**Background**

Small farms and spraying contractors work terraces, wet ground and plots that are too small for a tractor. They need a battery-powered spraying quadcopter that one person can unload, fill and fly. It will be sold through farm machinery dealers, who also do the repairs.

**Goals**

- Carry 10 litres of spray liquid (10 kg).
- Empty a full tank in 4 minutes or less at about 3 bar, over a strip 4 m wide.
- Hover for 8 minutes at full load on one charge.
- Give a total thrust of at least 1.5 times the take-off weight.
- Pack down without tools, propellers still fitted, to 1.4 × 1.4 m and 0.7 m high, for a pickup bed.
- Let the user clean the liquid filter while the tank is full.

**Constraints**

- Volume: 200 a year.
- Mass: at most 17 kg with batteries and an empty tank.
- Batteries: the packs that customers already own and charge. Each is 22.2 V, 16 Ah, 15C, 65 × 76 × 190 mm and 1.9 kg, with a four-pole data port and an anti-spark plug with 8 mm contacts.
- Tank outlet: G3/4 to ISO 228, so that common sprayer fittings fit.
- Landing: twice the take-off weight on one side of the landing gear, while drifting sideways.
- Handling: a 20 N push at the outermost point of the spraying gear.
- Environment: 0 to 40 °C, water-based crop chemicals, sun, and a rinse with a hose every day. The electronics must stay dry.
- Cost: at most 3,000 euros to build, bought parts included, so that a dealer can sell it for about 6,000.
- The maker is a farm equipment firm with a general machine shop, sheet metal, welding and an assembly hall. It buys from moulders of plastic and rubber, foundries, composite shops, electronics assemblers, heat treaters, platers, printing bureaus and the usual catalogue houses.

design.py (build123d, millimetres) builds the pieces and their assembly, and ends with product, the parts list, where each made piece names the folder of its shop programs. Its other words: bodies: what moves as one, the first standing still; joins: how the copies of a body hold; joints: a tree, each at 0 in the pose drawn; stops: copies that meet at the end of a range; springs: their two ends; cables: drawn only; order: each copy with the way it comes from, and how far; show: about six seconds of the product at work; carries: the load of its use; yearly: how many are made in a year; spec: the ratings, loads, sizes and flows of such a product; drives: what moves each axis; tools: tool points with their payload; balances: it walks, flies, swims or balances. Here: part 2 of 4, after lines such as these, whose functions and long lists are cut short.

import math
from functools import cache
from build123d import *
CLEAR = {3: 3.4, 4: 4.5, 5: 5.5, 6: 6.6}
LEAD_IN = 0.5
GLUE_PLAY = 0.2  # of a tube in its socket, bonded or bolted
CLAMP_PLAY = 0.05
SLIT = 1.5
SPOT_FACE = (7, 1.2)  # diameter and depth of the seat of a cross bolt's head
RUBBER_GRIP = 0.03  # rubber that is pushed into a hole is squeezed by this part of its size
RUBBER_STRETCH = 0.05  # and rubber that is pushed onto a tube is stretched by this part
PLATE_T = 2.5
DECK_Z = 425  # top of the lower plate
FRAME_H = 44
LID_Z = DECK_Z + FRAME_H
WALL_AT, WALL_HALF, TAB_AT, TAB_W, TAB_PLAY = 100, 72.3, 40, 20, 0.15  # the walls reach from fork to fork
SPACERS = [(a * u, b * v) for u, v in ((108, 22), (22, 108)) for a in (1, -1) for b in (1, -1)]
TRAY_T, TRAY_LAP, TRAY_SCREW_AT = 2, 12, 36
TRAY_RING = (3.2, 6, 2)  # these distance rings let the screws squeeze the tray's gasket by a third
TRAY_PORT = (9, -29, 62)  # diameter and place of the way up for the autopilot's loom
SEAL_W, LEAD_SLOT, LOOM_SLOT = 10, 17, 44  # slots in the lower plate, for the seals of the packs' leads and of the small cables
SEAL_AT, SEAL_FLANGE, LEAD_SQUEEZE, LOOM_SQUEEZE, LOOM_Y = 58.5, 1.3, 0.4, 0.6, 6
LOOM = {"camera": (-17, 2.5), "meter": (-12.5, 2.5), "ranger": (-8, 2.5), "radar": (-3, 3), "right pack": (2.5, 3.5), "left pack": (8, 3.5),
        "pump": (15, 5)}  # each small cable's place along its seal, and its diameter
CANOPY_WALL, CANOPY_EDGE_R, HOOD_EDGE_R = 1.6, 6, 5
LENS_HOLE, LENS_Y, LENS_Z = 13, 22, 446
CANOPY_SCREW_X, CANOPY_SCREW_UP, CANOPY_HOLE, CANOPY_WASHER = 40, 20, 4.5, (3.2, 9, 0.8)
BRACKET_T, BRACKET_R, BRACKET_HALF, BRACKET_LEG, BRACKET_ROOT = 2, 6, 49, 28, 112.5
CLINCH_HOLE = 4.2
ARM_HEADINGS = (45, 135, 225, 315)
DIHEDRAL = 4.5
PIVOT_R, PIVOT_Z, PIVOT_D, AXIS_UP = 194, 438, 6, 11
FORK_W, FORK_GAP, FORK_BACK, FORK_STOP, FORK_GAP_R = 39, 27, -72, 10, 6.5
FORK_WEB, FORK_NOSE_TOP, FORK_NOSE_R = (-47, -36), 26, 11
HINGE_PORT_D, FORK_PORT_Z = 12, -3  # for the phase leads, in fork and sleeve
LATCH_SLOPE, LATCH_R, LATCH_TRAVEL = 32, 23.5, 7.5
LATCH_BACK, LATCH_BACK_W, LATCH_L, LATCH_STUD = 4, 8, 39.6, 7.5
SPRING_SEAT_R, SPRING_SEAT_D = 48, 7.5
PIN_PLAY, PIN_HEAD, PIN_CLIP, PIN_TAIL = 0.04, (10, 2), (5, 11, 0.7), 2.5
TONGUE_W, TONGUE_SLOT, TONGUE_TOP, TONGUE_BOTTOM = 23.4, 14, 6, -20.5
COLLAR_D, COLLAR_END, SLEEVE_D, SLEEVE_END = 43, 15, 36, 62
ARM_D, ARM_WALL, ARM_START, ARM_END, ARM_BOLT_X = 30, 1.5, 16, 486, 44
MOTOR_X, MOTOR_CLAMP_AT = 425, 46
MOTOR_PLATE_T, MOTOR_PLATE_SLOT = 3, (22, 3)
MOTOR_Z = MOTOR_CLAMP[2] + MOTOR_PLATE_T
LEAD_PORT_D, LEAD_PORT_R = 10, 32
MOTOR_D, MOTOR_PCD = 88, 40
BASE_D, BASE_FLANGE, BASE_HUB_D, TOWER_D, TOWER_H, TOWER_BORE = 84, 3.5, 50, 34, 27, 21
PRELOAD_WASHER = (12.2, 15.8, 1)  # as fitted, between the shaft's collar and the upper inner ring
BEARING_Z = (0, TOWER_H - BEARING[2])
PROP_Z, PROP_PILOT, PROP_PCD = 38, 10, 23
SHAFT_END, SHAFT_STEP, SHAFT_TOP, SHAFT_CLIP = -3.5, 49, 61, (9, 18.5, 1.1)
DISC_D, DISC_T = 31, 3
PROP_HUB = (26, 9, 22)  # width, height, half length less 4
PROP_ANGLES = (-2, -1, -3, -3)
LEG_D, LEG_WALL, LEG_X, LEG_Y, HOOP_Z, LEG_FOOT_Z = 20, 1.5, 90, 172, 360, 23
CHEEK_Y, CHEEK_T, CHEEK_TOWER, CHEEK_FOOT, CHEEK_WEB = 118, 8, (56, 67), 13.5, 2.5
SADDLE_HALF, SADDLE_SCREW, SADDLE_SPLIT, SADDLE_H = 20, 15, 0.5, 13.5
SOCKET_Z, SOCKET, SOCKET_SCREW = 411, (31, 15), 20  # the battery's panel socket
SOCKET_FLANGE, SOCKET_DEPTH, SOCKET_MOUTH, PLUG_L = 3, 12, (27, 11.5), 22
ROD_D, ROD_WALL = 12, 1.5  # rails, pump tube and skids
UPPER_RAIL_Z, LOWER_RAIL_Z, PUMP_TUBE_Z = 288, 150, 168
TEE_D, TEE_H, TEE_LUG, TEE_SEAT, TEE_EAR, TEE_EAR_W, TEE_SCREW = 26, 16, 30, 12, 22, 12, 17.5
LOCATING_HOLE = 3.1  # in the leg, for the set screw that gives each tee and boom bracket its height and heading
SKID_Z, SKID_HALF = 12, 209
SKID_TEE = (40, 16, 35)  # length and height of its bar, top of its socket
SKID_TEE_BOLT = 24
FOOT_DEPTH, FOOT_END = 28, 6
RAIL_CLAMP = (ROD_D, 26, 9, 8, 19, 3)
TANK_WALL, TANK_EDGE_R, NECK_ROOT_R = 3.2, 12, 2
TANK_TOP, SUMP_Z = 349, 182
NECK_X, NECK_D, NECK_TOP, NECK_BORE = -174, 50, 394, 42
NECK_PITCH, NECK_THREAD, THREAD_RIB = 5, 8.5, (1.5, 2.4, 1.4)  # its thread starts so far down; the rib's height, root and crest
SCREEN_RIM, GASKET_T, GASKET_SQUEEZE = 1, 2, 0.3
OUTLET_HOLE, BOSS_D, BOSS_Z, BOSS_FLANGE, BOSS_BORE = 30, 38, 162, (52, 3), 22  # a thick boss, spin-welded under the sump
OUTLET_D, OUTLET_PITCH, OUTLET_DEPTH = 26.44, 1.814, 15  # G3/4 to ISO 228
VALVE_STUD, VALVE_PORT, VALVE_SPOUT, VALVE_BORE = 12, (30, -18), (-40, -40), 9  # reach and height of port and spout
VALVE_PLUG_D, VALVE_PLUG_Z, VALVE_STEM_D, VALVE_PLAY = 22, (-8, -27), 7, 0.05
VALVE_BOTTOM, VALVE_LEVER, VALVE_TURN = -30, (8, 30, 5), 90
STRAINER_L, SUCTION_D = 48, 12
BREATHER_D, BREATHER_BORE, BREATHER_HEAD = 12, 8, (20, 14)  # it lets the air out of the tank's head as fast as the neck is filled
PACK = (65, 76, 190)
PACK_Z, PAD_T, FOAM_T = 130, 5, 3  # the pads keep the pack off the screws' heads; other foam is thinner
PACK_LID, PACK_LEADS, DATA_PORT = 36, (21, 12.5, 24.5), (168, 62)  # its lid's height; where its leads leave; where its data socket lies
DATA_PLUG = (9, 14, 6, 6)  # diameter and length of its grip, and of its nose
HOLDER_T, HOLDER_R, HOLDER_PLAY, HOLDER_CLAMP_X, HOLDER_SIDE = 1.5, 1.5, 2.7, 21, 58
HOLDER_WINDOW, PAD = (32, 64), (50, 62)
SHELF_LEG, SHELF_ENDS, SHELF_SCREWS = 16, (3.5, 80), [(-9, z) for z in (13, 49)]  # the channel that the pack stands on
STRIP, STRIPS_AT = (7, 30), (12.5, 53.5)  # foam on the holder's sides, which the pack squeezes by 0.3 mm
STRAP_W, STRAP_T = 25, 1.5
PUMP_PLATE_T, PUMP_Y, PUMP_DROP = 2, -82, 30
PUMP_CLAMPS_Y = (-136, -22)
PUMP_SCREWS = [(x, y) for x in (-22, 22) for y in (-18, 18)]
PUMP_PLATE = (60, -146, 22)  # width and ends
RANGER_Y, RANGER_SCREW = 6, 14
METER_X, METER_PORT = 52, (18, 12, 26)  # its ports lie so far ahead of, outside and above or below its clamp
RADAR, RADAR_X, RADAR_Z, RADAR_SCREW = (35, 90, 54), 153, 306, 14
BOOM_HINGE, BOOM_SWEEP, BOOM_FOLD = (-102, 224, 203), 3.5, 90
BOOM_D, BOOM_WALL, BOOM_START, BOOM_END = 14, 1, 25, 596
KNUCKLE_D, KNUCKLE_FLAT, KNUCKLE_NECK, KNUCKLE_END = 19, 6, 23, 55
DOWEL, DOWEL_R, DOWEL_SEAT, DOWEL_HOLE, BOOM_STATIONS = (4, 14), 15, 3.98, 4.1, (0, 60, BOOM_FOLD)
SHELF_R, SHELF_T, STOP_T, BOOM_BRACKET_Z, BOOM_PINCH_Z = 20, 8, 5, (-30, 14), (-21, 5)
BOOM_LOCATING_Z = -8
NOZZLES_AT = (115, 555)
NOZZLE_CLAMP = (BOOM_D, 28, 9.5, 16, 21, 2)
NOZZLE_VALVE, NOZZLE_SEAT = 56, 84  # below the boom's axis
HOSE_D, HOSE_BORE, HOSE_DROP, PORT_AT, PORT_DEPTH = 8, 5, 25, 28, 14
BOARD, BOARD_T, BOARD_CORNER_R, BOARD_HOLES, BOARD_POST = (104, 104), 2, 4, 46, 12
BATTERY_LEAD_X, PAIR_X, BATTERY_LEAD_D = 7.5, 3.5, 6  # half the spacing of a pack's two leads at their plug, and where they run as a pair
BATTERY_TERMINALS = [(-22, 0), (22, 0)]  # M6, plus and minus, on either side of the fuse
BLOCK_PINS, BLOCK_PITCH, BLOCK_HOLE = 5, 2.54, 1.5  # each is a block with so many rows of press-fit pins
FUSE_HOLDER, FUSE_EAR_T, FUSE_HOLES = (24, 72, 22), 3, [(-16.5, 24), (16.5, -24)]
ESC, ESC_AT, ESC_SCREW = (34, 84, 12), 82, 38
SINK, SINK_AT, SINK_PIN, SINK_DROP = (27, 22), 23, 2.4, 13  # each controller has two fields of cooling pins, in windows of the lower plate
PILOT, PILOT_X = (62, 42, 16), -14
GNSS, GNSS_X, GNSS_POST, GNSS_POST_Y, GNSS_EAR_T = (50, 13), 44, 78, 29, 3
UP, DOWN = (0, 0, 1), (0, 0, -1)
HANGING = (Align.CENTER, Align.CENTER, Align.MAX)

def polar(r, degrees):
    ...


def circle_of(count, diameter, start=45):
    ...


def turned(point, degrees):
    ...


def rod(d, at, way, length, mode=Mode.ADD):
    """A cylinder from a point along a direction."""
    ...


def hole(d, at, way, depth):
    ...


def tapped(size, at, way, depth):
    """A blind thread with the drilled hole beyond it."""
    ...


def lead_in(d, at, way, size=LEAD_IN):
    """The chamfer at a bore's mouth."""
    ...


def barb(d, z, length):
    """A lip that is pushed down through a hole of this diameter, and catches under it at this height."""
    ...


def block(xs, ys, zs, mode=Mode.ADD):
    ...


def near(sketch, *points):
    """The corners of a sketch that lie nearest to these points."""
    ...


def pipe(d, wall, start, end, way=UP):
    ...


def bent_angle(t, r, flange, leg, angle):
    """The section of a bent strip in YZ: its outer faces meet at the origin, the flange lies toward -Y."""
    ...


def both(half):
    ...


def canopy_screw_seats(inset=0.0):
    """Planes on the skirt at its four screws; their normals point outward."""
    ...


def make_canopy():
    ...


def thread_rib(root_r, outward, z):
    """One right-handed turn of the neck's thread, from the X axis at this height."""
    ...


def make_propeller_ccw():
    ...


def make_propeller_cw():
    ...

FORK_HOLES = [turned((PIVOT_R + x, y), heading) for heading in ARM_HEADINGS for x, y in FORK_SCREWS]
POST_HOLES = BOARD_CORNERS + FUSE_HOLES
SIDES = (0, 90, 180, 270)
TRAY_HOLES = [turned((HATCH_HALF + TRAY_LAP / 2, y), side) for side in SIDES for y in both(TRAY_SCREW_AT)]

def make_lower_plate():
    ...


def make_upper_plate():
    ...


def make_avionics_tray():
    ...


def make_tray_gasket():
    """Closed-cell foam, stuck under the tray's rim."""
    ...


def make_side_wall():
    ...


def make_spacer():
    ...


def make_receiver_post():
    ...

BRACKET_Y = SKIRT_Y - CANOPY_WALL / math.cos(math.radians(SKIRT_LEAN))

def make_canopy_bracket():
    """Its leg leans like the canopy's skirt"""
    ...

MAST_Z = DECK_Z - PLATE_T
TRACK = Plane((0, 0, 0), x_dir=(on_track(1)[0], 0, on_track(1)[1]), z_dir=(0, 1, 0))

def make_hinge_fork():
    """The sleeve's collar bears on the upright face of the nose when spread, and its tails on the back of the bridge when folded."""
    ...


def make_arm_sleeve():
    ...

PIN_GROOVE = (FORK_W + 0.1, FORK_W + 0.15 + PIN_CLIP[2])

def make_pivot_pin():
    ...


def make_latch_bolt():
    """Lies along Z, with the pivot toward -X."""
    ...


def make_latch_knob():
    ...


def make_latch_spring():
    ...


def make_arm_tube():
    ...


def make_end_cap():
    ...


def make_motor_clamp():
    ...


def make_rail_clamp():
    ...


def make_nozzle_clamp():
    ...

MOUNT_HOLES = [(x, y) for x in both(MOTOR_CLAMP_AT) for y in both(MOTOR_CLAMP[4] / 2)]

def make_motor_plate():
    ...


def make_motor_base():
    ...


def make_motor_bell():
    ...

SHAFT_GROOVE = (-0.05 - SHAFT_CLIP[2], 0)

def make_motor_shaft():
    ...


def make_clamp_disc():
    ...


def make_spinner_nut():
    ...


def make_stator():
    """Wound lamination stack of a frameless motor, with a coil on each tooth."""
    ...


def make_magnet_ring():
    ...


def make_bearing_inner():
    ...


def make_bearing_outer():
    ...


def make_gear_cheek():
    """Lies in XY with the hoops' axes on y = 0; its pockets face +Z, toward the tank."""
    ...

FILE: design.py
def make_saddle():
    with BuildPart() as saddle:
        with BuildSketch() as outline:
            with Locations((0, -(SADDLE_H + SADDLE_SPLIT) / 2)):
                Rectangle(2 * SADDLE_HALF, SADDLE_H - SADDLE_SPLIT)
            fillet(outline.vertices().group_by(Axis.Y)[0], 3)
            Circle(LEG_D / 2, mode=Mode.SUBTRACT)
        extrude(amount=CHEEK_T)
        for x in both(SADDLE_SCREW):
            hole(3, (x, 0, CHEEK_T / 2), (0, -1, 0), SADDLE_H)
    return saddle.part


def make_cross_tube():
    tube = pipe(LEG_D, LEG_WALL, *both(LEG_Y + LEG_D), (0, 1, 0))
    with BuildPart() as cross:
        add(tube)
        for side in (1, -1):
            split(bisect_by=Plane((0, side * LEG_Y, 0), z_dir=(0, side, -1)), keep=Keep.BOTTOM)
    return cross.part


LEG_L, LEG_BOLT = HOOP_Z - LEG_FOOT_Z, SKID_Z + SKID_TEE_BOLT - LEG_FOOT_Z
# Heading and height of the locating holes; +Y faces outward, and one leg serves at every corner
LEG_HOLES = [(90, UPPER_RAIL_Z), (90, LOWER_RAIL_Z), (0, PUMP_TUBE_Z), (180, PUMP_TUBE_Z),
             *[(heading, BOOM_HINGE[2] + BOOM_LOCATING_Z) for heading in (BOOM_SWEEP, 180 - BOOM_SWEEP)]]


def make_leg():
    tube = pipe(LEG_D, LEG_WALL, 0, LEG_L + LEG_D)
    with BuildPart() as leg:
        add(tube)
        split(bisect_by=Plane((0, 0, LEG_L), z_dir=(0, -1, 1)), keep=Keep.BOTTOM)
        hole(CLEAR[3], (0, LEG_D, LEG_BOLT), (0, -1, 0), 2 * LEG_D)
        for heading, z in LEG_HOLES:
            hole(LOCATING_HOLE, (0, 0, z - LEG_FOOT_Z), (*polar(1, heading), 0), LEG_D)
    return leg.part


def make_side_rail():
    return pipe(ROD_D, ROD_WALL, *both(LEG_X - TEE_SEAT), (1, 0, 0))


def make_pump_tube():
    return pipe(ROD_D, ROD_WALL, *both(LEG_Y - TEE_SEAT), (0, 1, 0))


def make_skid():
    tube = pipe(ROD_D, ROD_WALL, *both(SKID_HALF), (1, 0, 0))
    with BuildPart() as skid:
        add(tube)
        for x in both(LEG_X):
            hole(CLEAR[3], (x, ROD_D, 0), (0, -1, 0), 2 * ROD_D)
    return skid.part


def on_ring(y):
    """How far from a leg's axis the outside of a tee is, at that distance from its middle plane."""
    return math.sqrt((TEE_D / 2) ** 2 - y ** 2)


def pinch(x, y, bottom, top, screws, locating):
    """The bore, slit and screw holes of a collar on a leg at x, y, whose ears point to -X and whose locating screw lies toward +Y."""
    hole(3, (x, y, locating), (0, 1, 0), TEE_D / 2)
    hole(LEG_D + CLAMP_PLAY, (x, y, bottom), UP, top - bottom)
    lead_in(LEG_D + CLAMP_PLAY, (x, y, top), DOWN)
    lead_in(LEG_D + CLAMP_PLAY, (x, y, bottom), UP)
    block((x - TEE_EAR, x), (y - SLIT / 2, y + SLIT / 2), (bottom, top), Mode.SUBTRACT)
    for z in screws:
        hole(CLEAR[3], (x - TEE_SCREW, y, z), (0, 1, 0), TEE_EAR_W / 2)
        hole(3, (x - TEE_SCREW, y, z), (0, -1, 0), TEE_EAR_W / 2)


def make_leg_tee():
    with BuildPart() as tee:
        with BuildSketch() as outline:
            Circle(TEE_D / 2)
            Rectangle(TEE_LUG, TEE_H, align=(Align.MIN, Align.CENTER))
            Rectangle(TEE_EAR, TEE_EAR_W, align=(Align.MAX, Align.CENTER))
            fillet(near(outline, *[(on_ring(y), y) for y in both(TEE_H / 2)], *[(-on_ring(y), y) for y in both(TEE_EAR_W / 2)]), 4.5)
        extrude(amount=TEE_H / 2, both=True)
        pinch(0, 0, *both(TEE_H / 2), [0], 0)
        hole(ROD_D + GLUE_PLAY, (TEE_SEAT, 0, 0), (1, 0, 0), TEE_LUG)
        lead_in(ROD_D + GLUE_PLAY, (TEE_LUG, 0, 0), (-1, 0, 0))
    return tee.part


def make_skid_tee():
    length, height, top = SKID_TEE
    with BuildPart() as tee:
        with BuildSketch() as outline:
            Circle(TEE_D / 2)
            Rectangle(length, height)
            fillet(near(outline, *[(x, y) for y in both(height / 2) for x in both(on_ring(y))]), 6.5)
        extrude(amount=height / 2, both=True)
        rod(TEE_D, (0, 0, 0), UP, top)
        hole(LEG_D + GLUE_PLAY, (0, 0, LEG_FOOT_Z - SKID_Z), UP, top)
        lead_in(LEG_D + GLUE_PLAY, (0, 0, top), DOWN)
        hole(ROD_D + GLUE_PLAY, (length / 2, 0, 0), (-1, 0, 0), length)
        lead_in(ROD_D + GLUE_PLAY, (length / 2, 0, 0), (-1, 0, 0))
        for z in (0, SKID_TEE_BOLT):
            hole(CLEAR[3], (0, TEE_D, z), (0, -1, 0), 2 * TEE_D)
            hole(SPOT_FACE[0], (0, TEE_D / 2 - SPOT_FACE[1], z), (0, 1, 0), TEE_D)
    return tee.part


FOOT_WIDEST = -5


def make_foot():
    """A pear on the skid's end, which lies at its origin."""
    bore = ROD_D * (1 - RUBBER_STRETCH) / 2
    with BuildPart() as foot:
        with BuildSketch(Plane.XZ):
            with BuildLine():
                Polyline((0, FOOT_END), (0, 0), (bore, 0), (bore, -FOOT_DEPTH), (bore + 1.5, -FOOT_DEPTH))
                TangentArc((SKID_Z, FOOT_WIDEST), (bore + 1.5, -FOOT_DEPTH), tangent=(0, -1))
                crown = FOOT_END - FOOT_WIDEST - 2
                Polyline((SKID_Z, FOOT_WIDEST), (SKID_Z, FOOT_END - crown))
                TangentArc((SKID_Z, FOOT_END - crown), (SKID_Z - crown, FOOT_END), tangent=(0, 1))
                Line((SKID_Z - crown, FOOT_END), (0, FOOT_END))
            make_face()
        revolve(axis=Axis.Z)
    return foot.part


# ---------------------------------------------------------------- battery holders

HOLDER_HALF = PACK[0] / 2 + HOLDER_PLAY + HOLDER_T
PACK_SEAT = HOLDER_T + PAD_T  # the pack stands and leans on foam
HOLDER_H, HOLDER_NOTCH = PACK_SEAT + PACK[2], STRAP_W + 5
HOLDER_Z, HOLDER_Y = PACK_Z - PACK_SEAT, LEG_Y + RAIL_CLAMP[2]
HOLDER_HOLES = [(x, UPPER_RAIL_Z - HOLDER_Z + y) for x in both(HOLDER_CLAMP_X) for y in both(RAIL_CLAMP[4] / 2)]
HOLDER_WINDOWS = [(HOLDER_H * k / 4, HOLDER_SIDE / 2 + 4) for k in (1, 3)]
SHELF_HALF = HOLDER_HALF - HOLDER_T


def make_battery_holder():
    """Its back lies in XY with Y up; its sides stand out along +Z, and reach down past the shelf."""
    side = bent_angle(HOLDER_T, HOLDER_R, HOLDER_HALF, HOLDER_SIDE, 90)
    with BuildPart() as holder:
        for way in (1, -1):
            extrude(Pos(way * HOLDER_HALF, -SHELF_LEG) * Rot(0, 0, -90 * way) * side, HOLDER_H + SHELF_LEG, dir=(0, 1, 0))
        block(both(HOLDER_NOTCH / 2), (-SHELF_LEG, 0), (0, HOLDER_T), Mode.SUBTRACT)  # for the strap
        with BuildSketch(Plane.YZ):
            with Locations(*HOLDER_WINDOWS):
                RectangleRounded(HOLDER_WINDOW[1], HOLDER_WINDOW[0], 5)
            with Locations(*SHELF_SCREWS):
                Circle(CLEAR[3] / 2)
        extrude(amount=HOLDER_HALF, both=True, mode=Mode.SUBTRACT)
        for x, y in HOLDER_HOLES:
            hole(CLEAR[3], (x, y, 0), UP, HOLDER_T)
    return holder.part


def make_battery_shelf():
    """A channel between the holder's sides. The face that the pack stands on lies in XY, and its legs stand out along +Z."""
    side = bent_angle(HOLDER_T, HOLDER_R, SHELF_HALF, SHELF_LEG + HOLDER_T, 90)
    with BuildPart() as shelf:
        for way in (1, -1):
            extrude(Pos(way * SHELF_HALF, SHELF_ENDS[0]) * Rot(0, 0, -90 * way) * side, SHELF_ENDS[1] - SHELF_ENDS[0], dir=(0, 1, 0))
        for y, z in SHELF_SCREWS:
            hole(CLINCH_HOLE, (-SHELF_HALF, z, HOLDER_T - y), (1, 0, 0), 2 * SHELF_HALF)
    return shelf.part


def make_battery_pad():
    with BuildPart() as pad:
        with BuildSketch():
            RectangleRounded(*PAD, 4)
        extrude(amount=PAD_T)
    return pad.part


def make_battery_strip():
    with BuildPart() as strip:
        with BuildSketch():
            RectangleRounded(*STRIP, 2)
        extrude(amount=FOAM_T)
    return strip.part


@cache
def keyed(d):
    """The section of a round plug with a flat toward +X."""
    with BuildSketch(mode=Mode.PRIVATE) as section:
        Circle(d / 2)
        with Locations((d - 0.8, 0)):
            Rectangle(d, d, mode=Mode.SUBTRACT)
    return section.sketch


def make_battery():
    width, depth, height = PACK
    seam = (height - PACK_LID, height - PACK_LID + 1)
    with BuildPart() as pack:
        block(both(width / 2), (0, height), (0, depth))
        fillet(pack.edges(), 4)
        for side in (1, -1):
            block((side * (width / 2 - 0.6), side * width), seam, (0, depth), Mode.SUBTRACT)
            block((side * 17, side * 26), (height, height + 3), (depth / 2 - 4, depth - 5))  # ribs on the lid guide the strap
            block((side * (width / 2 - 5), side * width), (75, 125), (depth - 22, depth - 6), Mode.SUBTRACT)  # finger grips
        block(both(width), seam, (depth - 0.6, depth), Mode.SUBTRACT)
        block((width / 2, width / 2 + 1.5), (25, 55), (depth - 20, depth - 8))  # its charge gauge
        with BuildSketch(Plane.YZ.offset(width / 2)):
            with Locations(DATA_PORT):
                add(keyed(DATA_PLUG[2]))
        extrude(amount=-DATA_PLUG[3] - 0.5, mode=Mode.SUBTRACT)
    return pack.part


def make_data_plug():
    """Its shoulder meets the pack at z = 0."""
    grip_d, grip_l, nose_d, nose_l = DATA_PLUG
    nose = keyed(nose_d + 0.04)
    with BuildPart() as plug:
        rod(grip_d, (0, 0, 0), UP, grip_l)
        chamfer(plug.edges().sort_by(Axis.Z)[-1], 2)
        extrude(nose, -nose_l)
    return plug.part


def make_strap():
    depth = PACK_SEAT + PACK[1]
    with BuildPart() as strap:
        with BuildSketch(Plane.YZ):
            with Locations((HOLDER_H / 2, depth / 2)):
                RectangleRounded(HOLDER_H + 2 * STRAP_T, depth + 2 * STRAP_T, STRAP_T + 0.5)
                RectangleRounded(HOLDER_H, depth, 0.5, mode=Mode.SUBTRACT)
        extrude(amount=STRAP_W / 2, both=True)
        block(both(STRAP_W / 2 + 3), (118, 130), (depth + 0.5, depth + 4))  # its buckle
    return strap.part


def make_battery_socket():
    """The panel's face is z = 0; its keyed mouth looks along +Z."""
    with BuildPart() as socket:
        with BuildSketch():
            RectangleRounded(2 * SOCKET_SCREW + 9, SOCKET[1] + 3, 3)
        extrude(amount=SOCKET_FLANGE)
        with BuildSketch():
            RectangleRounded(SOCKET[0] - 0.6, SOCKET[1] - 0.6, 2.5)
        extrude(amount=-SOCKET_DEPTH)
        with BuildSketch(Plane.XY.offset(SOCKET_FLANGE)) as mouth:
            Rectangle(*SOCKET_MOUTH)
            chamfer(mouth.vertices().group_by(Axis.X)[0], 3)
        extrude(amount=-SOCKET_DEPTH, mode=Mode.SUBTRACT)
        for x in both(SOCKET_SCREW):
            hole(CLEAR[3], (x, 0, 0), UP, SOCKET_FLANGE)
    return socket.part


def make_battery_plug():
    with BuildPart() as plug:
        with BuildSketch(Plane.XY.offset(SOCKET_FLANGE)) as nose:
            Rectangle(*[size + 0.04 for size in SOCKET_MOUTH])
            chamfer(nose.vertices().group_by(Axis.X)[0], 3)
        extrude(amount=0.5 - SOCKET_DEPTH)
        with BuildSketch(Plane.XY.offset(SOCKET_FLANGE)):
            RectangleRounded(SOCKET[0] - 1, SOCKET[1] - 1, 2.5)
        extrude(amount=PLUG_L)
    return plug.part


# ---------------------------------------------------------------- boom

BOOM_LEG = turned((-LEG_X - BOOM_HINGE[0], BOOM_HINGE[1] - LEG_Y), 90 + BOOM_SWEEP)  # the leg's axis, from the right hinge
KNUCKLE_R = KNUCKLE_D / 2
SHELF_Z = -KNUCKLE_FLAT - SHELF_T
GUSSET = [(BOOM_LEG[0] + 24, BOOM_BRACKET_Z[0]), (SHELF_R, SHELF_Z)]


def make_boom_bracket_right():
    """A collar on the rear leg with a gusset out to a shelf; the shelf's two walls stop the knuckle spread and folded."""
    (x, y), (bottom, top), wall = BOOM_LEG, BOOM_BRACKET_Z, KNUCKLE_R + STOP_T
    with BuildPart() as bracket:
        with BuildSketch(Plane.XY.offset(bottom)) as stem:
            with Locations((x, y)):
                Circle(TEE_D / 2)
                Rectangle(TEE_EAR, TEE_EAR_W, align=(Align.MAX, Align.CENTER))
            Polygon((x, KNUCKLE_R), (SHELF_R, KNUCKLE_R), (SHELF_R, wall), (x, wall), align=None)
            roots = [(x + on_ring(v - y), v) for v in (KNUCKLE_R, wall)] + [(x - on_ring(v), y + v) for v in both(TEE_EAR_W / 2)]
            fillet(near(stem, *roots), 5.5)
        extrude(amount=top - bottom)
        with BuildSketch(Plane.XY.offset(SHELF_Z)) as head:
            Polygon((-wall, -SHELF_R), (SHELF_R, -SHELF_R), (SHELF_R, wall), (-wall - 8, wall), (-wall - 8, KNUCKLE_R), (-wall, KNUCKLE_R), align=None)
            fillet(near(head, (SHELF_R, -SHELF_R)), SHELF_R)
            fillet(near(head, (-wall, KNUCKLE_R)), 5.5)
        extrude(amount=top - SHELF_Z)
        with BuildSketch(Plane.XY.offset(-KNUCKLE_FLAT)):
            with Locations((20 - KNUCKLE_R, KNUCKLE_R - 20)):
                RectangleRounded(40, 40, 6)
        extrude(amount=top + KNUCKLE_FLAT, mode=Mode.SUBTRACT)
        with BuildSketch(Plane.XZ):
            Polygon(GUSSET[0], (SHELF_R, bottom), GUSSET[1], align=None)
        extrude(amount=-wall, mode=Mode.SUBTRACT)
        hole(5, (0, 0, SHELF_Z), UP, SHELF_T)
        for station in BOOM_STATIONS:
            hole(DOWEL_HOLE, (*polar(DOWEL_R, -station), SHELF_Z), UP, SHELF_T)
        pinch(x, y, bottom, top, BOOM_PINCH_Z, BOOM_LOCATING_Z)
    return bracket.part


def make_boom_bracket_left():
    right = make_boom_bracket_right()
    with BuildPart() as bracket:
        add(right.mirror(Plane.XZ))
    return bracket.part


def make_boom_knuckle():
    with BuildPart() as knuckle:
        with BuildSketch():
            with BuildLine():
                Polyline((-KNUCKLE_R, 0), (KNUCKLE_END, 0), (KNUCKLE_END, KNUCKLE_R - LEAD_IN), (KNUCKLE_END - LEAD_IN, KNUCKLE_R), (0, KNUCKLE_R))
                CenterArc((0, 0), KNUCKLE_R, 90, 90)
            make_face()
        revolve(axis=Axis.X)
        for side in (1, -1):
            block((-KNUCKLE_D, KNUCKLE_NECK), both(KNUCKLE_D), (side * KNUCKLE_FLAT, side * KNUCKLE_D), Mode.SUBTRACT)
        hole(BOOM_D + GLUE_PLAY, (BOOM_START, 0, 0), (1, 0, 0), KNUCKLE_END)
        lead_in(BOOM_D + GLUE_PLAY, (KNUCKLE_END, 0, 0), (-1, 0, 0))
        hole(CLEAR[5], (0, 0, -KNUCKLE_FLAT), UP, 2 * KNUCKLE_FLAT)
        hole(DOWEL_SEAT, (DOWEL_R, 0, -KNUCKLE_FLAT), UP, 2 * KNUCKLE_FLAT)
    return knuckle.part


def make_boom_tube():
    return pipe(BOOM_D, BOOM_WALL, BOOM_START, BOOM_END, (1, 0, 0))


def make_thumb_screw():
    with BuildPart() as screw:
        rod(5, (0, 0, 0), DOWN, 20)
        rod(10, (0, 0, 0), UP, 10)
        with BuildSketch(Plane.XY.offset(10)):
            Circle(10)
            with PolarLocations(11.5, 6):
                Circle(3.5, mode=Mode.SUBTRACT)
        extrude(amount=9)
    return screw.part


def make_boom_plug():
    with BuildPart() as plug:
        rod((BOOM_D - 2 * BOOM_WALL) * (1 + RUBBER_GRIP), (0, 0, -12), UP, 38)
        rod(BOOM_D, (0, 0, 0), UP, 2)
        fillet(plug.edges().sort_by(Axis.Z)[-1], 2)
        hole(8, (0, 0, -12), UP, 34)
    return plug.part


def nozzle_body(ports):
    """Hangs under the boom's axis, with push-in ports on these sides and a diaphragm check valve on the inboard one."""
    _, width, flat, thick, spacing, _ = NOZZLE_CLAMP
    with BuildPart() as body:
        block(both(thick / 2), both(width / 2), (-flat - 7, -flat))
        rod(12, (0, 0, -flat - 1), DOWN, NOZZLE_SEAT - flat - 1)
        rod(16, (0, 0, -NOZZLE_SEAT), UP, 12)
        rod(10.6, (-PORT_AT, 0, -HOSE_DROP), (1, 0, 0), len(ports) * PORT_AT)
        for side in ports:
            rod(13.5, (side * PORT_AT, 0, -HOSE_DROP), (-side, 0, 0), 13)
        rod(11, (0, 0, -NOZZLE_VALVE), (-1, 0, 0), 12)
        rod(19, (-10, 0, -NOZZLE_VALVE), (-1, 0, 0), 10)
        with BuildSketch(Plane.YZ.offset(-20)):
            with Locations((0, -NOZZLE_VALVE)):
                Circle(13)
                with PolarLocations(14, 8):
                    Circle(2.2, mode=Mode.SUBTRACT)
        extrude(amount=-14)
        rod(14, (-34, 0, -NOZZLE_VALVE), (-1, 0, 0), 8)
        hole(HOSE_BORE, (-PORT_AT, 0, -HOSE_DROP), (1, 0, 0), len(ports) * PORT_AT)
        for side in ports:
            hole(HOSE_D, (side * PORT_AT, 0, -HOSE_DROP), (-side, 0, 0), PORT_DEPTH)
        hole(4, (0, 0, -HOSE_DROP), DOWN, NOZZLE_SEAT)
        for y in both(spacing / 2):
            hole(3, (0, y, -flat), DOWN, 7)
    return body.part


def make_nozzle_body():
    return nozzle_body((-1, 1))


def make_end_nozzle_body():
    return nozzle_body((-1,))


def make_nozzle_cap():
    """Cap with strainer and a 110 degree flat-fan tip; the body's end seats at z = 0."""
    with BuildPart() as cap:
        rod(23, (0, 0, 10), DOWN, 16)
        chamfer(cap.edges().sort_by(Axis.Z)[0], 3)
        block(both(2), both(15.5), (-2, 8))
        rod(10, (0, 0, -6), DOWN, 6)
        fillet(cap.edges().sort_by(Axis.Z)[0], 3)
        hole(16, (0, 0, 0), UP, 10)
        hole(4, (0, 0, 0), DOWN, 8)
        hole(1.2, (0, 0, 0), DOWN, 12)
        block(both(6), both(0.8), (-12, -10), Mode.SUBTRACT)
    return cap.part


HOSE_ENDS = (NOZZLES_AT[0] + PORT_AT - PORT_DEPTH, NOZZLES_AT[1] - PORT_AT + PORT_DEPTH)


def make_boom_hose():
    return pipe(HOSE_D, (HOSE_D - HOSE_BORE) / 2, *HOSE_ENDS, (1, 0, 0))


# ---------------------------------------------------------------- pump and plumbing

PUMP_PLATE_Z = PUMP_TUBE_Z - RAIL_CLAMP[2] - PUMP_PLATE_T
PUMP_CLAMP_HOLES = [(x, y) for y in PUMP_CLAMPS_Y for x in both(RAIL_CLAMP[4] / 2)]
PUMP_HOLES = [(x, PUMP_Y + y) for x, y in PUMP_SCREWS]
RANGER_HOLES = [(x, RANGER_Y) for x in both(RANGER_SCREW)]
PUMP_PORT = (40, -38)  # reach and place of its two ports


def make_pump_plate():
    width, y0, y1 = PUMP_PLATE
    with BuildPart() as plate:
        with BuildSketch():
            with Locations((0, (y0 + y1) / 2)):
                RectangleRounded(width, y1 - y0, 10)
            with Locations((0, PUMP_Y)):
                SlotOverall(80, 24, rotation=90, mode=Mode.SUBTRACT)
            with Locations(*PUMP_CLAMP_HOLES, *PUMP_HOLES, *RANGER_HOLES):
                Circle(CLEAR[3] / 2, mode=Mode.SUBTRACT)
        extrude(amount=PUMP_PLATE_T)
    return plate.part


def make_pump_case():
    """Hangs from z = 0 by four rubber-bushed feet, with its head toward -Y and its stator toward +Y."""
    with BuildPart() as pump:
        block(both(27), both(23), (-7, -3))
        for x, y in PUMP_SCREWS:
            rod(9, (x, y, 0), DOWN, 8)
        block(both(12), both(18), (-12, -5))
        rod(44, (0, -20, -PUMP_DROP), (0, 1, 0), 44)
        rod(34, (0, 24, -PUMP_DROP), (0, 1, 0), 24)
        with BuildSketch(Plane.XZ.offset(24)):
            with Locations((0, -PUMP_DROP)):
                RectangleRounded(48, 48, 10)
        extrude(amount=28)
        rod(38, (0, -25, -PUMP_DROP), (0, 1, 0), 6)
        rod(24, (0, -52, -PUMP_DROP), (0, -1, 0), 7)
        for x, z in circle_of(4, 50):
            rod(6, (x, -52, z - PUMP_DROP), (0, -1, 0), 2.5)
        rod(17, (-PUMP_PORT[0], PUMP_PORT[1], -PUMP_DROP), (1, 0, 0), 2 * PUMP_PORT[0])
        for side, d in ((-1, SUCTION_D), (1, HOSE_D)):
            hole(d, (side * PUMP_PORT[0], PUMP_PORT[1], -PUMP_DROP), (-side, 0, 0), PORT_DEPTH)
        hole(5.05, (0, 48, -PUMP_DROP), (0, -1, 0), 50)
        for x, y in PUMP_SCREWS:
            hole(3, (x, y, 0), DOWN, 8)
    return pump.part


def make_pump_rotor():
    with BuildPart() as rotor:
        rod(41, (0, 25, -PUMP_DROP), (0, 1, 0), 27)
        chamfer(rotor.edges().sort_by(Axis.Y)[-1], 1.5)
        hole(35, (0, 25, -PUMP_DROP), (0, 1, 0), 23.5)
        for x, z in circle_of(5, 22):
            hole(7, (x, 48, z - PUMP_DROP), (0, 1, 0), 4)
        rod(5, (0, -1.9, -PUMP_DROP), (0, 1, 0), 55)
    return rotor.part


def make_flow_meter():
    """Lies on a rail clamp at z = 0; the liquid runs along +Y."""
    ahead, out, reach = METER_PORT
    with BuildPart() as meter:
        block((-5, ahead), both(14), (0, 3))
        rod(25, (ahead, 0, 2.5), UP, 19)
        fillet(meter.edges().sort_by(Axis.Z)[-1], 2)
        rod(13.5, (ahead, -reach, out), (0, 1, 0), 2 * reach)
        hole(HOSE_BORE, (ahead, -reach, out), (0, 1, 0), 2 * reach)
        for side in (1, -1):
            hole(HOSE_D, (ahead, side * reach, out), (0, -side, 0), PORT_DEPTH)
        for y in both(RAIL_CLAMP[4] / 2):
            hole(CLEAR[3], (0, y, 0), UP, 3)
    return meter.part


Y_PIECE = (7, 30)  # half the spacing of its two ports, and their height


def make_y_piece():
    half, height = Y_PIECE
    with BuildPart() as fitting:
        rod(HOSE_D, (0, 0, -PORT_DEPTH), UP, PORT_DEPTH + 6)
        with BuildSketch(Plane.XY.offset(4)):
            SlotCenterToCenter(2 * half, 13.5)
        extrude(amount=height - 4)
        hole(HOSE_BORE, (0, 0, -PORT_DEPTH), UP, PORT_DEPTH + 10)
        block(both(half + 3), both(3), (7, 12), Mode.SUBTRACT)
        for x in both(half):
            hole(HOSE_BORE, (x, 0, 10), UP, height)
            hole(HOSE_D, (x, 0, height), DOWN, PORT_DEPTH)
    return fitting.part


def make_outlet_boss():
    """Its flange is spin-welded under the sump, and its pilot fills the hole."""
    flange_d, flange_t = BOSS_FLANGE
    with BuildPart() as boss:
        rod(BOSS_D, (0, 0, BOSS_Z), UP, SUMP_Z - BOSS_Z)
        rod(flange_d, (0, 0, SUMP_Z), DOWN, flange_t)
        rod(OUTLET_HOLE - GLUE_PLAY, (0, 0, SUMP_Z), UP, TANK_WALL)
        hole(BOSS_BORE, (0, 0, SUMP_Z + TANK_WALL), DOWN, SUMP_Z - BOSS_Z)
        hole(OUTLET_D, (0, 0, BOSS_Z), UP, OUTLET_DEPTH)
    return boss.part


def make_outlet_valve():
    """Screws into the boss, and is aimed before its lock nut and O-ring are drawn up to z = 0. Its port faces -Y, its drain spout aft."""
    (reach, height), (spout_x, spout_z), (lever_w, _, lever_t), (top, foot) = VALVE_PORT, VALVE_SPOUT, VALVE_LEVER, VALVE_PLUG_Z
    with BuildPart() as valve:
        with BuildSketch():
            RegularPolygon(18, 6, major_radius=False)
        extrude(amount=-6)
        rod(OUTLET_D, (0, 0, 0), UP, VALVE_STUD)
        rod(32, (0, 0, 0), DOWN, -VALVE_BOTTOM)
        rod(18, (0, 0, height), (0, -1, 0), reach)
        rod(14, (0, 0, height), (-1, 0, 0), -spout_x)
        rod(14, (spout_x, 0, spout_z), UP, height - spout_z + 8)
        for x in both(VALVE_PLUG_D / 2 + 2):  # the lever's stops
            block((x - 1.5, x + 1.5), (-lever_w / 2 - 3, -lever_w / 2), (VALVE_BOTTOM - lever_t, VALVE_BOTTOM))
        hole(VALVE_PLUG_D + 2 * VALVE_PLAY, (0, 0, top + VALVE_PLAY), DOWN, top - foot + 2 * VALVE_PLAY)
        hole(VALVE_STEM_D + 2 * VALVE_PLAY, (0, 0, foot), DOWN, foot - VALVE_BOTTOM)
        hole(VALVE_BORE + 3, (0, 0, VALVE_STUD), DOWN, VALVE_STUD - top)
        hole(VALVE_BORE, (0, 0, height), (0, -1, 0), reach)
        hole(SUCTION_D, (0, -reach, height), (0, 1, 0), PORT_DEPTH)
        hole(VALVE_BORE, (0, 0, height), (-1, 0, 0), -spout_x)
        hole(VALVE_BORE + 1, (spout_x, 0, spout_z), UP, height - spout_z + 5.5)
    return valve.part


def make_valve_plug():
    """An L bore joins the tank to the pump or to the drain; turned the other way, it shuts the tank."""
    (width, length, thick), (top, foot) = VALVE_LEVER, VALVE_PLUG_Z
    with BuildPart() as plug:
        rod(VALVE_PLUG_D, (0, 0, top), DOWN, top - foot)
        rod(VALVE_STEM_D, (0, 0, foot), DOWN, foot - VALVE_BOTTOM + 1)
        with BuildSketch(Plane.XY.offset(VALVE_BOTTOM - 0.5)):
            with Locations((0, (length - width / 2) / 2)):
                SlotOverall(length + width / 2, width, rotation=90)
        extrude(amount=-thick)
        hole(VALVE_BORE + 3, (0, 0, 0), DOWN, VALVE_BORE / 2 + 1 - VALVE_PORT[1])
        hole(VALVE_BORE, (0, 0, VALVE_PORT[1]), (0, -1, 0), VALVE_PLUG_D)
    return plug.part


def make_outlet_strainer():
    """Its stem plugs into the valve at y = 0, so that its bowl can be cleaned with the tank shut."""
    with BuildPart() as strainer:
        rod(28, (0, -17, 11), DOWN, 45)
        fillet(strainer.edges().sort_by(Axis.Z)[0], 5)
        rod(31, (0, -17, -11), DOWN, 7)
        rod(18, (0, 0, 0), (0, -1, 0), STRAINER_L)
        rod(SUCTION_D, (0, 0, 0), (0, 1, 0), PORT_DEPTH)
        hole(22, (0, -17, 8), DOWN, 38)
        hole(VALVE_BORE, (0, PORT_DEPTH, 0), (0, -1, 0), PORT_DEPTH + STRAINER_L)
        hole(SUCTION_D, (0, -STRAINER_L, 0), (0, 1, 0), PORT_DEPTH)
    return strainer.part


def make_filler_screen():
    with BuildPart() as screen:
        rod(NECK_D - 1, (0, 0, 0), UP, SCREEN_RIM)
        rod(NECK_BORE - 1, (0, 0, 0), DOWN, 36)
        hole(NECK_BORE - 3.4, (0, 0, SCREEN_RIM), DOWN, 35.8)
        with Locations((0, 0, -36)), GridLocations(5, 5, 5, 5):
            Box(3, 3, 4, mode=Mode.SUBTRACT)
    return screen.part


CAP_R, CAP_ROOF = NECK_D / 2 + THREAD_RIB[0] + 0.4, SCREEN_RIM + GASKET_T - GASKET_SQUEEZE


def make_tank_cap():
    """The neck's end lies at z = 0; the cap's turn of thread bears under the neck's."""
    thread = thread_rib(CAP_R, -1, -NECK_THREAD - 1.85).rotate(Axis.Z, 180)
    with BuildPart() as cap:
        with BuildSketch(Plane.XY.offset(CAP_ROOF + 2.5)):
            Circle(CAP_R + 3)
            with PolarLocations(CAP_R + 4.2, 16):
                Circle(2.2, mode=Mode.SUBTRACT)
        extrude(amount=-18)
        hole(2 * CAP_R, (0, 0, CAP_ROOF), DOWN, 18)
        add(thread)
    return cap.part


def make_cap_gasket():
    return pipe(2 * CAP_R + 1.2, 7, CAP_ROOF - GASKET_T, CAP_ROOF)


def make_breather():
    """A float in its head shuts it against the liquid; that is not drawn"""
    head_d, head_h = BREATHER_HEAD
    with BuildPart() as breather:
        rod(head_d, (0, 0, 0), UP, head_h)
        rod(BREATHER_D * (1 + RUBBER_GRIP), (0, 0, 0), DOWN, 7)
        barb(BREATHER_D, -TANK_WALL - 0.8, 3)
        hole(BREATHER_BORE, (0, 0, head_h), DOWN, 2 * head_h)
    return breather.part


# ---------------------------------------------------------------- electronics


def make_power_board():
    """Coated against damp, all but its terminals and sockets; the coating is not drawn"""
    with BuildPart() as board:
        with BuildSketch():
            RectangleRounded(*BOARD, BOARD_CORNER_R)
            with Locations(*POST_HOLES):
                Circle(1.6, mode=Mode.SUBTRACT)
            with Locations(*BATTERY_TERMINALS), GridLocations(BLOCK_PITCH, BLOCK_PITCH, BLOCK_PINS, BLOCK_PINS):
                Circle(BLOCK_HOLE / 2, mode=Mode.SUBTRACT)
        extrude(amount=BOARD_T)
    return board.part


def make_board_post():
    with BuildPart() as post:
        with BuildSketch():
            RegularPolygon(2.75, 6, major_radius=False)
            Circle(1.5, mode=Mode.SUBTRACT)
        extrude(amount=BOARD_POST)
    return post.part

def make_speed_controller():
    """Potted on an aluminium base, which lies on the lower plate at z = 0; its cooling pins reach through into the open air."""
    case, (across, along) = module(ESC, 2), SINK
    with BuildPart() as esc:
        add(case)
        with BuildSketch():
            with Locations(*[(0, y) for y in both(SINK_AT)]):
                RectangleRounded(across - 0.6, along - 0.6, 2.7)
        extrude(amount=-PLATE_T)
        with BuildSketch():
            with Locations(*[(0, y) for y in both(SINK_AT)]), GridLocations(5.4, 5.4, 5, 4):
                Rectangle(SINK_PIN, SINK_PIN)
        extrude(amount=-SINK_DROP)
        for y in both(ESC_SCREW):
            hole(CLEAR[3], (0, y, 0), UP, ESC[2])
    return esc.part


def module(size, corner=3):
    """The case of a bought module, standing on z = 0."""
    with BuildPart() as case:
        with BuildSketch():
            RectangleRounded(*size[:2], corner)
        extrude(amount=size[2])
        chamfer(case.edges().group_by(Axis.Z)[-1], 1)
    return case.part


def make_fuse_holder():
    width, length, height = FUSE_HOLDER
    case = module(FUSE_HOLDER)
    with BuildPart() as holder:
        add(case)
        for x in both(width / 2):  # the seam of its cover
            block((x - 0.6, x + 0.6), both(length), (height / 2, height / 2 + 0.8), Mode.SUBTRACT)
        for x, y in FUSE_HOLES:
            block((0, x), (y - 4, y + 4), (0, FUSE_EAR_T))
            rod(8, (x, y, 0), UP, FUSE_EAR_T)
            hole(CLEAR[3], (x, y, 0), UP, FUSE_EAR_T)
    return holder.part


def make_autopilot():
    case = module(PILOT)
    with BuildPart() as pilot:
        add(case)
        with Locations((0, 0, PILOT[2] / 2)), GridLocations(10, PILOT[1], 6, 2):  # its sockets
            Box(8, 3, 5, mode=Mode.SUBTRACT)
    return pilot.part


def make_autopilot_pad():
    with BuildPart() as pad:
        with BuildSketch():
            RectangleRounded(PILOT[0] - 4, PILOT[1] - 4, 4)
        extrude(amount=FOAM_T)
    return pad.part


def make_gnss_receiver():
    """Its two ears fix the compass's heading."""
    with BuildPart() as puck:
        rod(GNSS[0], (0, 0, 0), UP, GNSS[1])
        fillet(puck.edges().sort_by(Axis.Z)[-1], 5)
        with BuildSketch():
            SlotCenterToCenter(2 * GNSS_POST_Y, 9, rotation=90)
        extrude(amount=GNSS_EAR_T)
        for y in both(GNSS_POST_Y):
            hole(CLEAR[3], (0, y, 0), UP, GNSS_EAR_T)
    return puck.part


RECEIVER, CAMERA = (26, 42, 12), (20, 24, 32)


def make_radio_receiver():
    return module(RECEIVER, 2)


def make_camera():
    case = module(CAMERA, 2)
    with BuildPart() as camera:
        add(case)
        rod(LENS_HOLE - 1, (0, 0, LENS_Z - DECK_Z), (1, 0, 0), 24)
    return camera.part


def make_radar():
    """Its back lies on x = 0."""
    depth, width, height = RADAR
    with BuildPart() as radar:
        block((0, depth), both(width / 2), both(height / 2))
        fillet(radar.edges(), 3)
        block((depth - 0.6, depth), both(width), both(0.5), Mode.SUBTRACT)
        for z in both(RADAR_SCREW):
            tapped(3, (0, 0, z), (1, 0, 0), 8)
    return radar.part


def make_rangefinder():
    with BuildPart() as ranger:
        block(both(20), both(10), (-16, 0))
        fillet(ranger.edges().filter_by(Axis.Z), 3)
        for x in both(8):
            rod(12, (x, 0, -16), DOWN, 5)
        for x in both(RANGER_SCREW):
            tapped(3, (x, 0, 0), DOWN, 7)
    return ranger.part


# ---------------------------------------------------------------- standard parts


@cache
def cap_screw(d, length):
    """ISO 4762"""
    with BuildPart() as screw:
        rod({3: 5.5, 4: 7}[d], (0, 0, 0), UP, d)
        chamfer(screw.edges().sort_by(Axis.Z)[-1], d / 12)
        rod(d, (0, 0, 0), DOWN, length)
        with BuildSketch(Plane.XY.offset(d)):
            RegularPolygon({3: 2.5, 4: 3}[d] / 2, 6, major_radius=False)
        extrude(amount=-0.55 * d, mode=Mode.SUBTRACT)
    return screw.part


@cache
def button_screw(d, length):
    """ISO 7380"""
    r, h = 0.95 * d, 0.55 * d
    with BuildPart() as screw:
        with BuildSketch(Plane.XZ):
            with BuildLine():
                Polyline((0.45 * d, h), (0, h), (0, -length), (d / 2, -length), (d / 2, 0), (r, 0), (r, 0.15 * h))
                RadiusArc((r, 0.15 * h), (0.45 * d, h), -1.1 * d)
            make_face()
        revolve(axis=Axis.Z)
        with BuildSketch(Plane.XY.offset(h)):
            RegularPolygon({3: 2, 4: 2.5}[d] / 2, 6, major_radius=False)
        extrude(amount=-0.6 * h, mode=Mode.SUBTRACT)
    return screw.part


@cache
def lock_nut():
    """ISO 10511 M3"""
    with BuildPart() as nut:
        with BuildSketch():
            RegularPolygon(2.75, 6, major_radius=False)
        extrude(amount=2.4)
        rod(5.2, (0, 0, 2.4), UP, 1.6)
        hole(3, (0, 0, 0), UP, 4)
    return nut.part


@cache
def clinch_nut():
    with BuildPart() as nut:
        rod(6.3, (0, 0, 0), UP, 1.5)
        rod(CLINCH_HOLE, (0, 0, 0), DOWN, 0.9)
        hole(3, (0, 0, 1.5), DOWN, 2.4)
    return nut.part


@cache
def washer(bore, outside, thick):
    return pipe(outside, (outside - bore) / 2, 0, thick)


@cache
def e_clip(groove, outside, thick):
    """DIN 6799, open toward +X"""
    with BuildPart() as clip:
        with BuildSketch():
            Circle(outside / 2)
            Circle(groove / 2, mode=Mode.SUBTRACT)
            Rectangle(outside, 0.82 * groove, align=(Align.MIN, Align.CENTER), mode=Mode.SUBTRACT)
        extrude(amount=thick)
    return clip.part


@cache
def grommet(hole_d, wall, panel, beyond=0):
    """A push-in rubber bush: its flange stands on z = 0, its lip catches under the panel, and its sleeve may go on beyond the flange."""
    with BuildPart() as bush:
        rod(hole_d * (1 + RUBBER_GRIP), (0, 0, 1 + beyond), DOWN, panel + 1.5 + beyond)
        rod(hole_d + 1.5, (0, 0, 0), UP, 1)
        barb(hole_d, -panel - 0.2, 1.2)
        hole(hole_d - 2 * wall, (0, 0, 1 + beyond), DOWN, panel + 3 + beyond)
    return bush.part


def lead_seal(length, squeeze, bores):
    """A rubber strip that is pushed into a slot along X, and grips each lead in a bore (place, diameter) of its own."""
    waist = PLATE_T + 0.2
    with BuildPart() as seal:
        for z, proud, height, taper in ((0, SEAL_FLANGE, 1, 0), (0, squeeze, -waist, 0), (-waist, 2 * squeeze, -1.2, 40)):
            with BuildSketch(Plane.XY.offset(z)):
                SlotOverall(length + 2 * proud, SEAL_W + 2 * proud)
            extrude(amount=abs(height), dir=(0, 0, height), taper=taper)
        for x, d in bores:
            hole(d, (x, 0, 1), DOWN, PLATE_T + 3)
    return seal.part


@cache
def dowel(d, length):
    """ISO 2338"""
    with BuildPart() as pin:
        rod(d, (0, 0, 0), UP, length)
        chamfer(pin.edges().filter_by(GeomType.CIRCLE), d / 10)
    return pin.part


@cache
def set_screw(d, length):
    """ISO 4026"""
    with BuildPart() as screw:
        rod(d, (0, 0, 0), DOWN, length)
        chamfer(screw.edges().sort_by(Axis.Z)[0], 0.12 * d)
        with BuildSketch():
            RegularPolygon(d / 4, 6, major_radius=False)
        extrude(amount=-d / 2, mode=Mode.SUBTRACT)
    return screw.part


def make_bumper():
    with BuildPart() as bumper:
        Cone(4.2, 5, 3, align=HANGING)
    return bumper.part


# ---------------------------------------------------------------- places

FORE, AFT, LEFT, RIGHT = (1, 0, 0), (-1, 0, 0), (0, 1, 0), (0, -1, 0)


def at(origin, z=UP, x=None):
    """A place whose Z axis, and X axis if it matters, point these ways."""
    return Plane(origin, x_dir=x, z_dir=z).location


FORKS = [Rot(0, 0, heading) * Pos(PIVOT_R, 0, PIVOT_Z) for heading in ARM_HEADINGS]
ARMS = [fork * Rot(0, -DIHEDRAL, 0) * Pos(0, 0, AXIS_UP) for fork in FORKS]
MOTORS = [arm * Pos(MOTOR_X, 0, MOTOR_Z) for arm in ARMS]
ROTORS = [motor * Rot(0, 0, angle) for motor, angle in zip(MOTORS, PROP_ANGLES)]
PROP_TOP = PROP_Z + PROP_HUB[1]
TRACKS = [fork * TRACK.location for fork in FORKS]
CONTROLLERS = [Rot(0, 0, side) * Pos(ESC_AT, 0, DECK_Z) for side in SIDES]
WALLS = [Rot(0, 0, side) * at((WALL_AT, 0, DECK_Z + FRAME_H / 2), FORE, LEFT) for side in SIDES]
HALVES = [Rot(0, 0, 0), Rot(0, 0, 180)]  # what stands on the left stands on the right as well, turned half round
CHEEKS = [half * at((0, CHEEK_Y + CHEEK_T / 2, HOOP_Z), RIGHT, FORE) for half in HALVES]
SOCKETS = [at((0, side * (CHEEK_Y + CHEEK_T / 2), SOCKET_Z), (0, side, 0), FORE) for side in (1, -1)]  # plus lies aft in both
BRACKETS = [half * Pos(0, BRACKET_Y, DECK_Z) for half in HALVES]
HOLDERS = [half * at((0, HOLDER_Y, HOLDER_Z), LEFT, AFT) for half in HALVES]
PAD_SEATS = [Pos(0, 45, HOLDER_T), Pos(0, 118, HOLDER_T), at((0, HOLDER_T, 44), LEFT, FORE)]  # two on the back, one on the shelf
STRIP_SEATS = [at((x, HOLDER_WINDOWS[1][0], z), (-x, 0, 0), UP) for x in both(SHELF_HALF) for z in STRIPS_AT]
SHELVES = [holder * at((0, HOLDER_T, 0), RIGHT, FORE) for holder in HOLDERS]
SHELF_SEATS = [holder * at((x, y, z), (x, 0, 0)) for holder in HOLDERS for x in both(HOLDER_HALF) for y, z in SHELF_SCREWS]
PACKS = [holder * Pos(0, PACK_SEAT, PACK_SEAT) for holder in HOLDERS]
DATA_SOCKETS = [pack * at((PACK[0] / 2, *DATA_PORT), FORE, LEFT) for pack in PACKS]
LEGS = [(x, y) for x in (LEG_X, -LEG_X) for y in (LEG_Y, -LEG_Y)]
RAILS = [(y, z) for z in (UPPER_RAIL_Z, LOWER_RAIL_Z) for y in (LEG_Y, -LEG_Y)]
TEES = ([at((x, y, z), (0, 0, -x * y), (-x, 0, 0)) for y, z in RAILS for x in both(LEG_X)]
        + [at((LEG_X, y, PUMP_TUBE_Z), (0, 0, y), (0, -y, 0)) for y in both(LEG_Y)])
SKID_TEES = [Pos(x, y, SKID_Z) * Rot(0, 0, 90 - math.copysign(90, y)) for y in (LEG_Y, -LEG_Y) for x in both(LEG_X)]
BOOMS = [Pos(BOOM_HINGE[0], side * BOOM_HINGE[1], BOOM_HINGE[2]) * Rot(0, 0, side * (90 + BOOM_SWEEP)) for side in (1, -1)]
NOZZLES = [boom * Pos(x, 0, 0) for boom in BOOMS for x in NOZZLES_AT]
PUMP_DECK = Pos(LEG_X, 0, PUMP_PLATE_Z)
PUMP = PUMP_DECK * Pos(0, PUMP_Y, 0)
METER = at((METER_X, -HOLDER_Y, LOWER_RAIL_Z), RIGHT, FORE)
Y_FITTING = METER * at((METER_PORT[0], METER_PORT[2], METER_PORT[1]), LEFT, UP)
RAIL_CLAMPS = ([half * at((x, LEG_Y, UPPER_RAIL_Z), AFT, UP) for half in HALVES for x in both(HOLDER_CLAMP_X)]
               + [at((LEG_X, y, PUMP_TUBE_Z), LEFT, FORE) for y in PUMP_CLAMPS_Y]
               + [at((METER_X, -LEG_Y, LOWER_RAIL_Z), FORE, UP)])
VALVE = Pos(0, 0, BOSS_Z)
STRAINER = VALVE * Pos(0, -VALVE_PORT[0], VALVE_PORT[1])
MAST = at((RADAR_X, 0, MAST_Z), AFT, RIGHT)
BOARD_Z = DECK_Z + BOARD_POST
BOARD_TOP = BOARD_Z + BOARD_T
TOP_Z = LID_Z + PLATE_T
TRAY_Z = TOP_Z + TRAY_RING[2]
TRAY_TOP = TRAY_Z + TRAY_T
GNSS_Z = TRAY_TOP + GNSS_POST
CANOPY_SEATS = [seat.location for seat in canopy_screw_seats()]

if __name__ == "__main__":
    fork, sleeve, pin, bolt, knob = make_hinge_fork(), make_arm_sleeve(), make_pivot_pin(), make_latch_bolt(), make_latch_knob()
    spring, arm_tube, end_cap, motor_clamp = make_latch_spring(), make_arm_tube(), make_end_cap(), make_motor_clamp()
    motor_plate, base, bell, shaft = make_motor_plate(), make_motor_base(), make_motor_bell(), make_motor_shaft()
    stator, magnets, inner_ring, outer_ring = make_stator(), make_magnet_ring(), make_bearing_inner(), make_bearing_outer()
    cw, ccw, disc, spinner = make_propeller_cw(), make_propeller_ccw(), make_clamp_disc(), make_spinner_nut()
    wall, spacer, bracket, post, esc = make_side_wall(), make_spacer(), make_canopy_bracket(), make_board_post(), make_speed_controller()
    cheek, saddle, cross_tube, leg, rail = make_gear_cheek(), make_saddle(), make_cross_tube(), make_leg(), make_side_rail()
    tee, skid, skid_tee, foot, rail_clamp = make_leg_tee(), make_skid(), make_skid_tee(), make_foot(), make_rail_clamp()
    holder, pad, bumper, battery, strap = make_battery_holder(), make_battery_pad(), make_bumper(), make_battery(), make_strap()
    socket, plug, knuckle, boom_tube = make_battery_socket(), make_battery_plug(), make_boom_knuckle(), make_boom_tube()
    thumb_screw, boom_plug, nozzle_clamp = make_thumb_screw(), make_boom_plug(), make_nozzle_clamp()
    nozzle, end_nozzle, nozzle_cap, hose = make_nozzle_body(), make_end_nozzle_body(), make_nozzle_cap(), make_boom_hose()
    strip, shelf, data_plug, receiver_post = make_battery_strip(), make_battery_shelf(), make_data_plug(), make_receiver_post()
    pair_seal = lead_seal(LEAD_SLOT, LEAD_SQUEEZE, [(x, BATTERY_LEAD_D) for x in both(PAIR_X)])

    assembly = Compound(children=[
        Pos(0, 0, MAST_Z) * make_lower_plate(),  # Lower plate-1
        Pos(0, 0, LID_Z) * make_upper_plate(),  # Upper plate-1
        *[place * wall for place in WALLS],  # Side wall
        *[Pos(x, y, DECK_Z) * spacer for x, y in SPACERS],  # Spacer
        *[at((x, y, MAST_Z), DOWN) * cap_screw(3, 10) for x, y in FORK_HOLES + SPACERS],  # Lower frame screw
        *[Pos(x, y, TOP_Z) * cap_screw(3, 10) for x, y in FORK_HOLES + SPACERS],  # Upper frame screw
        *[Pos(0, y, DECK_Z) * pair_seal for y in both(SEAL_AT)],  # Lead grommet
        at((SEAL_AT, LOOM_Y, DECK_Z), UP, LEFT) * lead_seal(LOOM_SLOT, LOOM_SQUEEZE, LOOM.values()),  # Loom grommet-1
        Pos(0, 0, TRAY_Z) * make_avionics_tray(),  # Avionics tray-1
        Pos(0, 0, TRAY_Z - FOAM_T) * make_tray_gasket(),  # Tray gasket-1
        *[Pos(x, y, TOP_Z) * washer(*TRAY_RING) for x, y in TRAY_HOLES],  # Tray ring
        *[Pos(x, y, TRAY_TOP) * button_screw(3, 8) for x, y in TRAY_HOLES],  # Tray screw
        Pos(*TRAY_PORT[1:], TRAY_TOP) * grommet(TRAY_PORT[0], 2, TRAY_T),  # Tray grommet-1
        Pos(0, 0, 0) * make_canopy(),  # Canopy-1
        *[place * bracket for place in BRACKETS],  # Canopy bracket
        *[seat * at((0, 0, -CANOPY_WALL - BRACKET_T), DOWN) * clinch_nut() for seat in CANOPY_SEATS],  # Canopy nut
        *[seat * washer(*CANOPY_WASHER) for seat in CANOPY_SEATS],  # Canopy washer
        *[seat * Pos(0, 0, CANOPY_WASHER[2]) * button_screw(3, 8) for seat in CANOPY_SEATS],  # Canopy screw

        *[place * fork for place in FORKS],  # Hinge fork
        *[place * at((0, FORK_W / 2, 0), RIGHT) * pin for place in FORKS],  # Pivot pin
        *[place * at((0, FORK_W / 2 - PIN_GROOVE[0] - 0.025, 0), RIGHT, UP) * e_clip(*PIN_CLIP) for place in FORKS],  # Pin clip
        *[place * at((0, side * (TONGUE_W / 2 + 0.1), 0), (0, side, 0)) * washer(6.4, 12, 1.6) for place in FORKS for side in (1, -1)],  # Hinge washer
        *[track * at((SPRING_SEAT_R, 0, 0), AFT) * spring for track in TRACKS],  # Latch spring
        *[track * Pos(LATCH_R, 0, 0) * bolt for track in TRACKS],  # Latch bolt
        *[track * at((LATCH_R, 0, side * LATCH_L / 2), (0, 0, side)) * knob for track in TRACKS for side in (1, -1)],  # Latch knob
        *[arm * sleeve for arm in ARMS],  # Arm sleeve
        *[place * at((FORK_WEB[1], 0, FORK_PORT_Z), FORE) * grommet(HINGE_PORT_D, 1, FORK_WEB[1] - FORK_WEB[0]) for place in FORKS],  # Fork grommet
        *[arm * at((FORK_STOP, 0, 0), AFT) * grommet(HINGE_PORT_D, 1, ARM_START - FORK_STOP) for arm in ARMS],  # Sleeve grommet
        *[arm * arm_tube for arm in ARMS],  # Arm tube
        *[arm * Pos(ARM_BOLT_X, 0, SLEEVE_D / 2 - SPOT_FACE[1]) * cap_screw(3, 40) for arm in ARMS],  # Arm bolt
        *[arm * at((ARM_BOLT_X, 0, -SLEEVE_D / 2), DOWN) * lock_nut() for arm in ARMS],  # Arm nut
        *[arm * at((ARM_END, 0, 0), FORE) * end_cap for arm in ARMS],  # End cap
        *[arm * at((MOTOR_X + x, 0, 0), FORE, LEFT) * motor_clamp for arm in ARMS for x in both(MOTOR_CLAMP_AT)],  # Motor clamp
        *[motor * Pos(0, 0, -MOTOR_PLATE_T) * motor_plate for motor in MOTORS],  # Motor plate
        *[motor * Pos(x, y, 0) * cap_screw(3, 30) for motor in MOTORS for x, y in MOUNT_HOLES],  # Mount screw
        *[motor * at((x, y, -MOTOR_PLATE_T), DOWN) * cap_screw(4, 10) for motor in MOTORS for x, y in circle_of(4, MOTOR_PCD)],  # Motor screw
        *[motor * at((-LEAD_PORT_R, 0, -MOTOR_PLATE_T), DOWN) * grommet(LEAD_PORT_D, 1, MOTOR_PLATE_T + BASE_FLANGE, 6) for motor in MOTORS],  # Motor grommet
        *[motor * base for motor in MOTORS],  # Motor base
        *[motor * stator for motor in MOTORS],  # Stator
        *[motor * Pos(0, 0, z) * outer_ring for motor in MOTORS for z in BEARING_Z],  # Bearing outer ring
        *[rotor * Pos(0, 0, z) * inner_ring for rotor in ROTORS for z in BEARING_Z],  # Bearing inner ring
        *[rotor * Pos(0, 0, TOWER_H) * washer(*PRELOAD_WASHER) for rotor in ROTORS],  # Preload washer
        *[rotor * shaft for rotor in ROTORS],  # Motor shaft
        *[rotor * Pos(0, 0, SHAFT_GROOVE[0] + 0.025) * e_clip(*SHAFT_CLIP) for rotor in ROTORS],  # Shaft clip
        *[rotor * bell for rotor in ROTORS],  # Motor bell
        *[rotor * magnets for rotor in ROTORS],  # Magnet ring
        *[rotor * Pos(0, 0, PROP_Z) * cw for rotor in ROTORS[0::2]],  # Propeller CW
        *[rotor * Pos(0, 0, PROP_Z) * ccw for rotor in ROTORS[1::2]],  # Propeller CCW
        *[rotor * Pos(0, 0, PROP_TOP) * disc for rotor in ROTORS],  # Clamp disc
        *[rotor * Pos(x, y, PROP_TOP + DISC_T) * cap_screw(3, 18) for rotor in ROTORS for x, y in circle_of(4, PROP_PCD)],  # Propeller screw
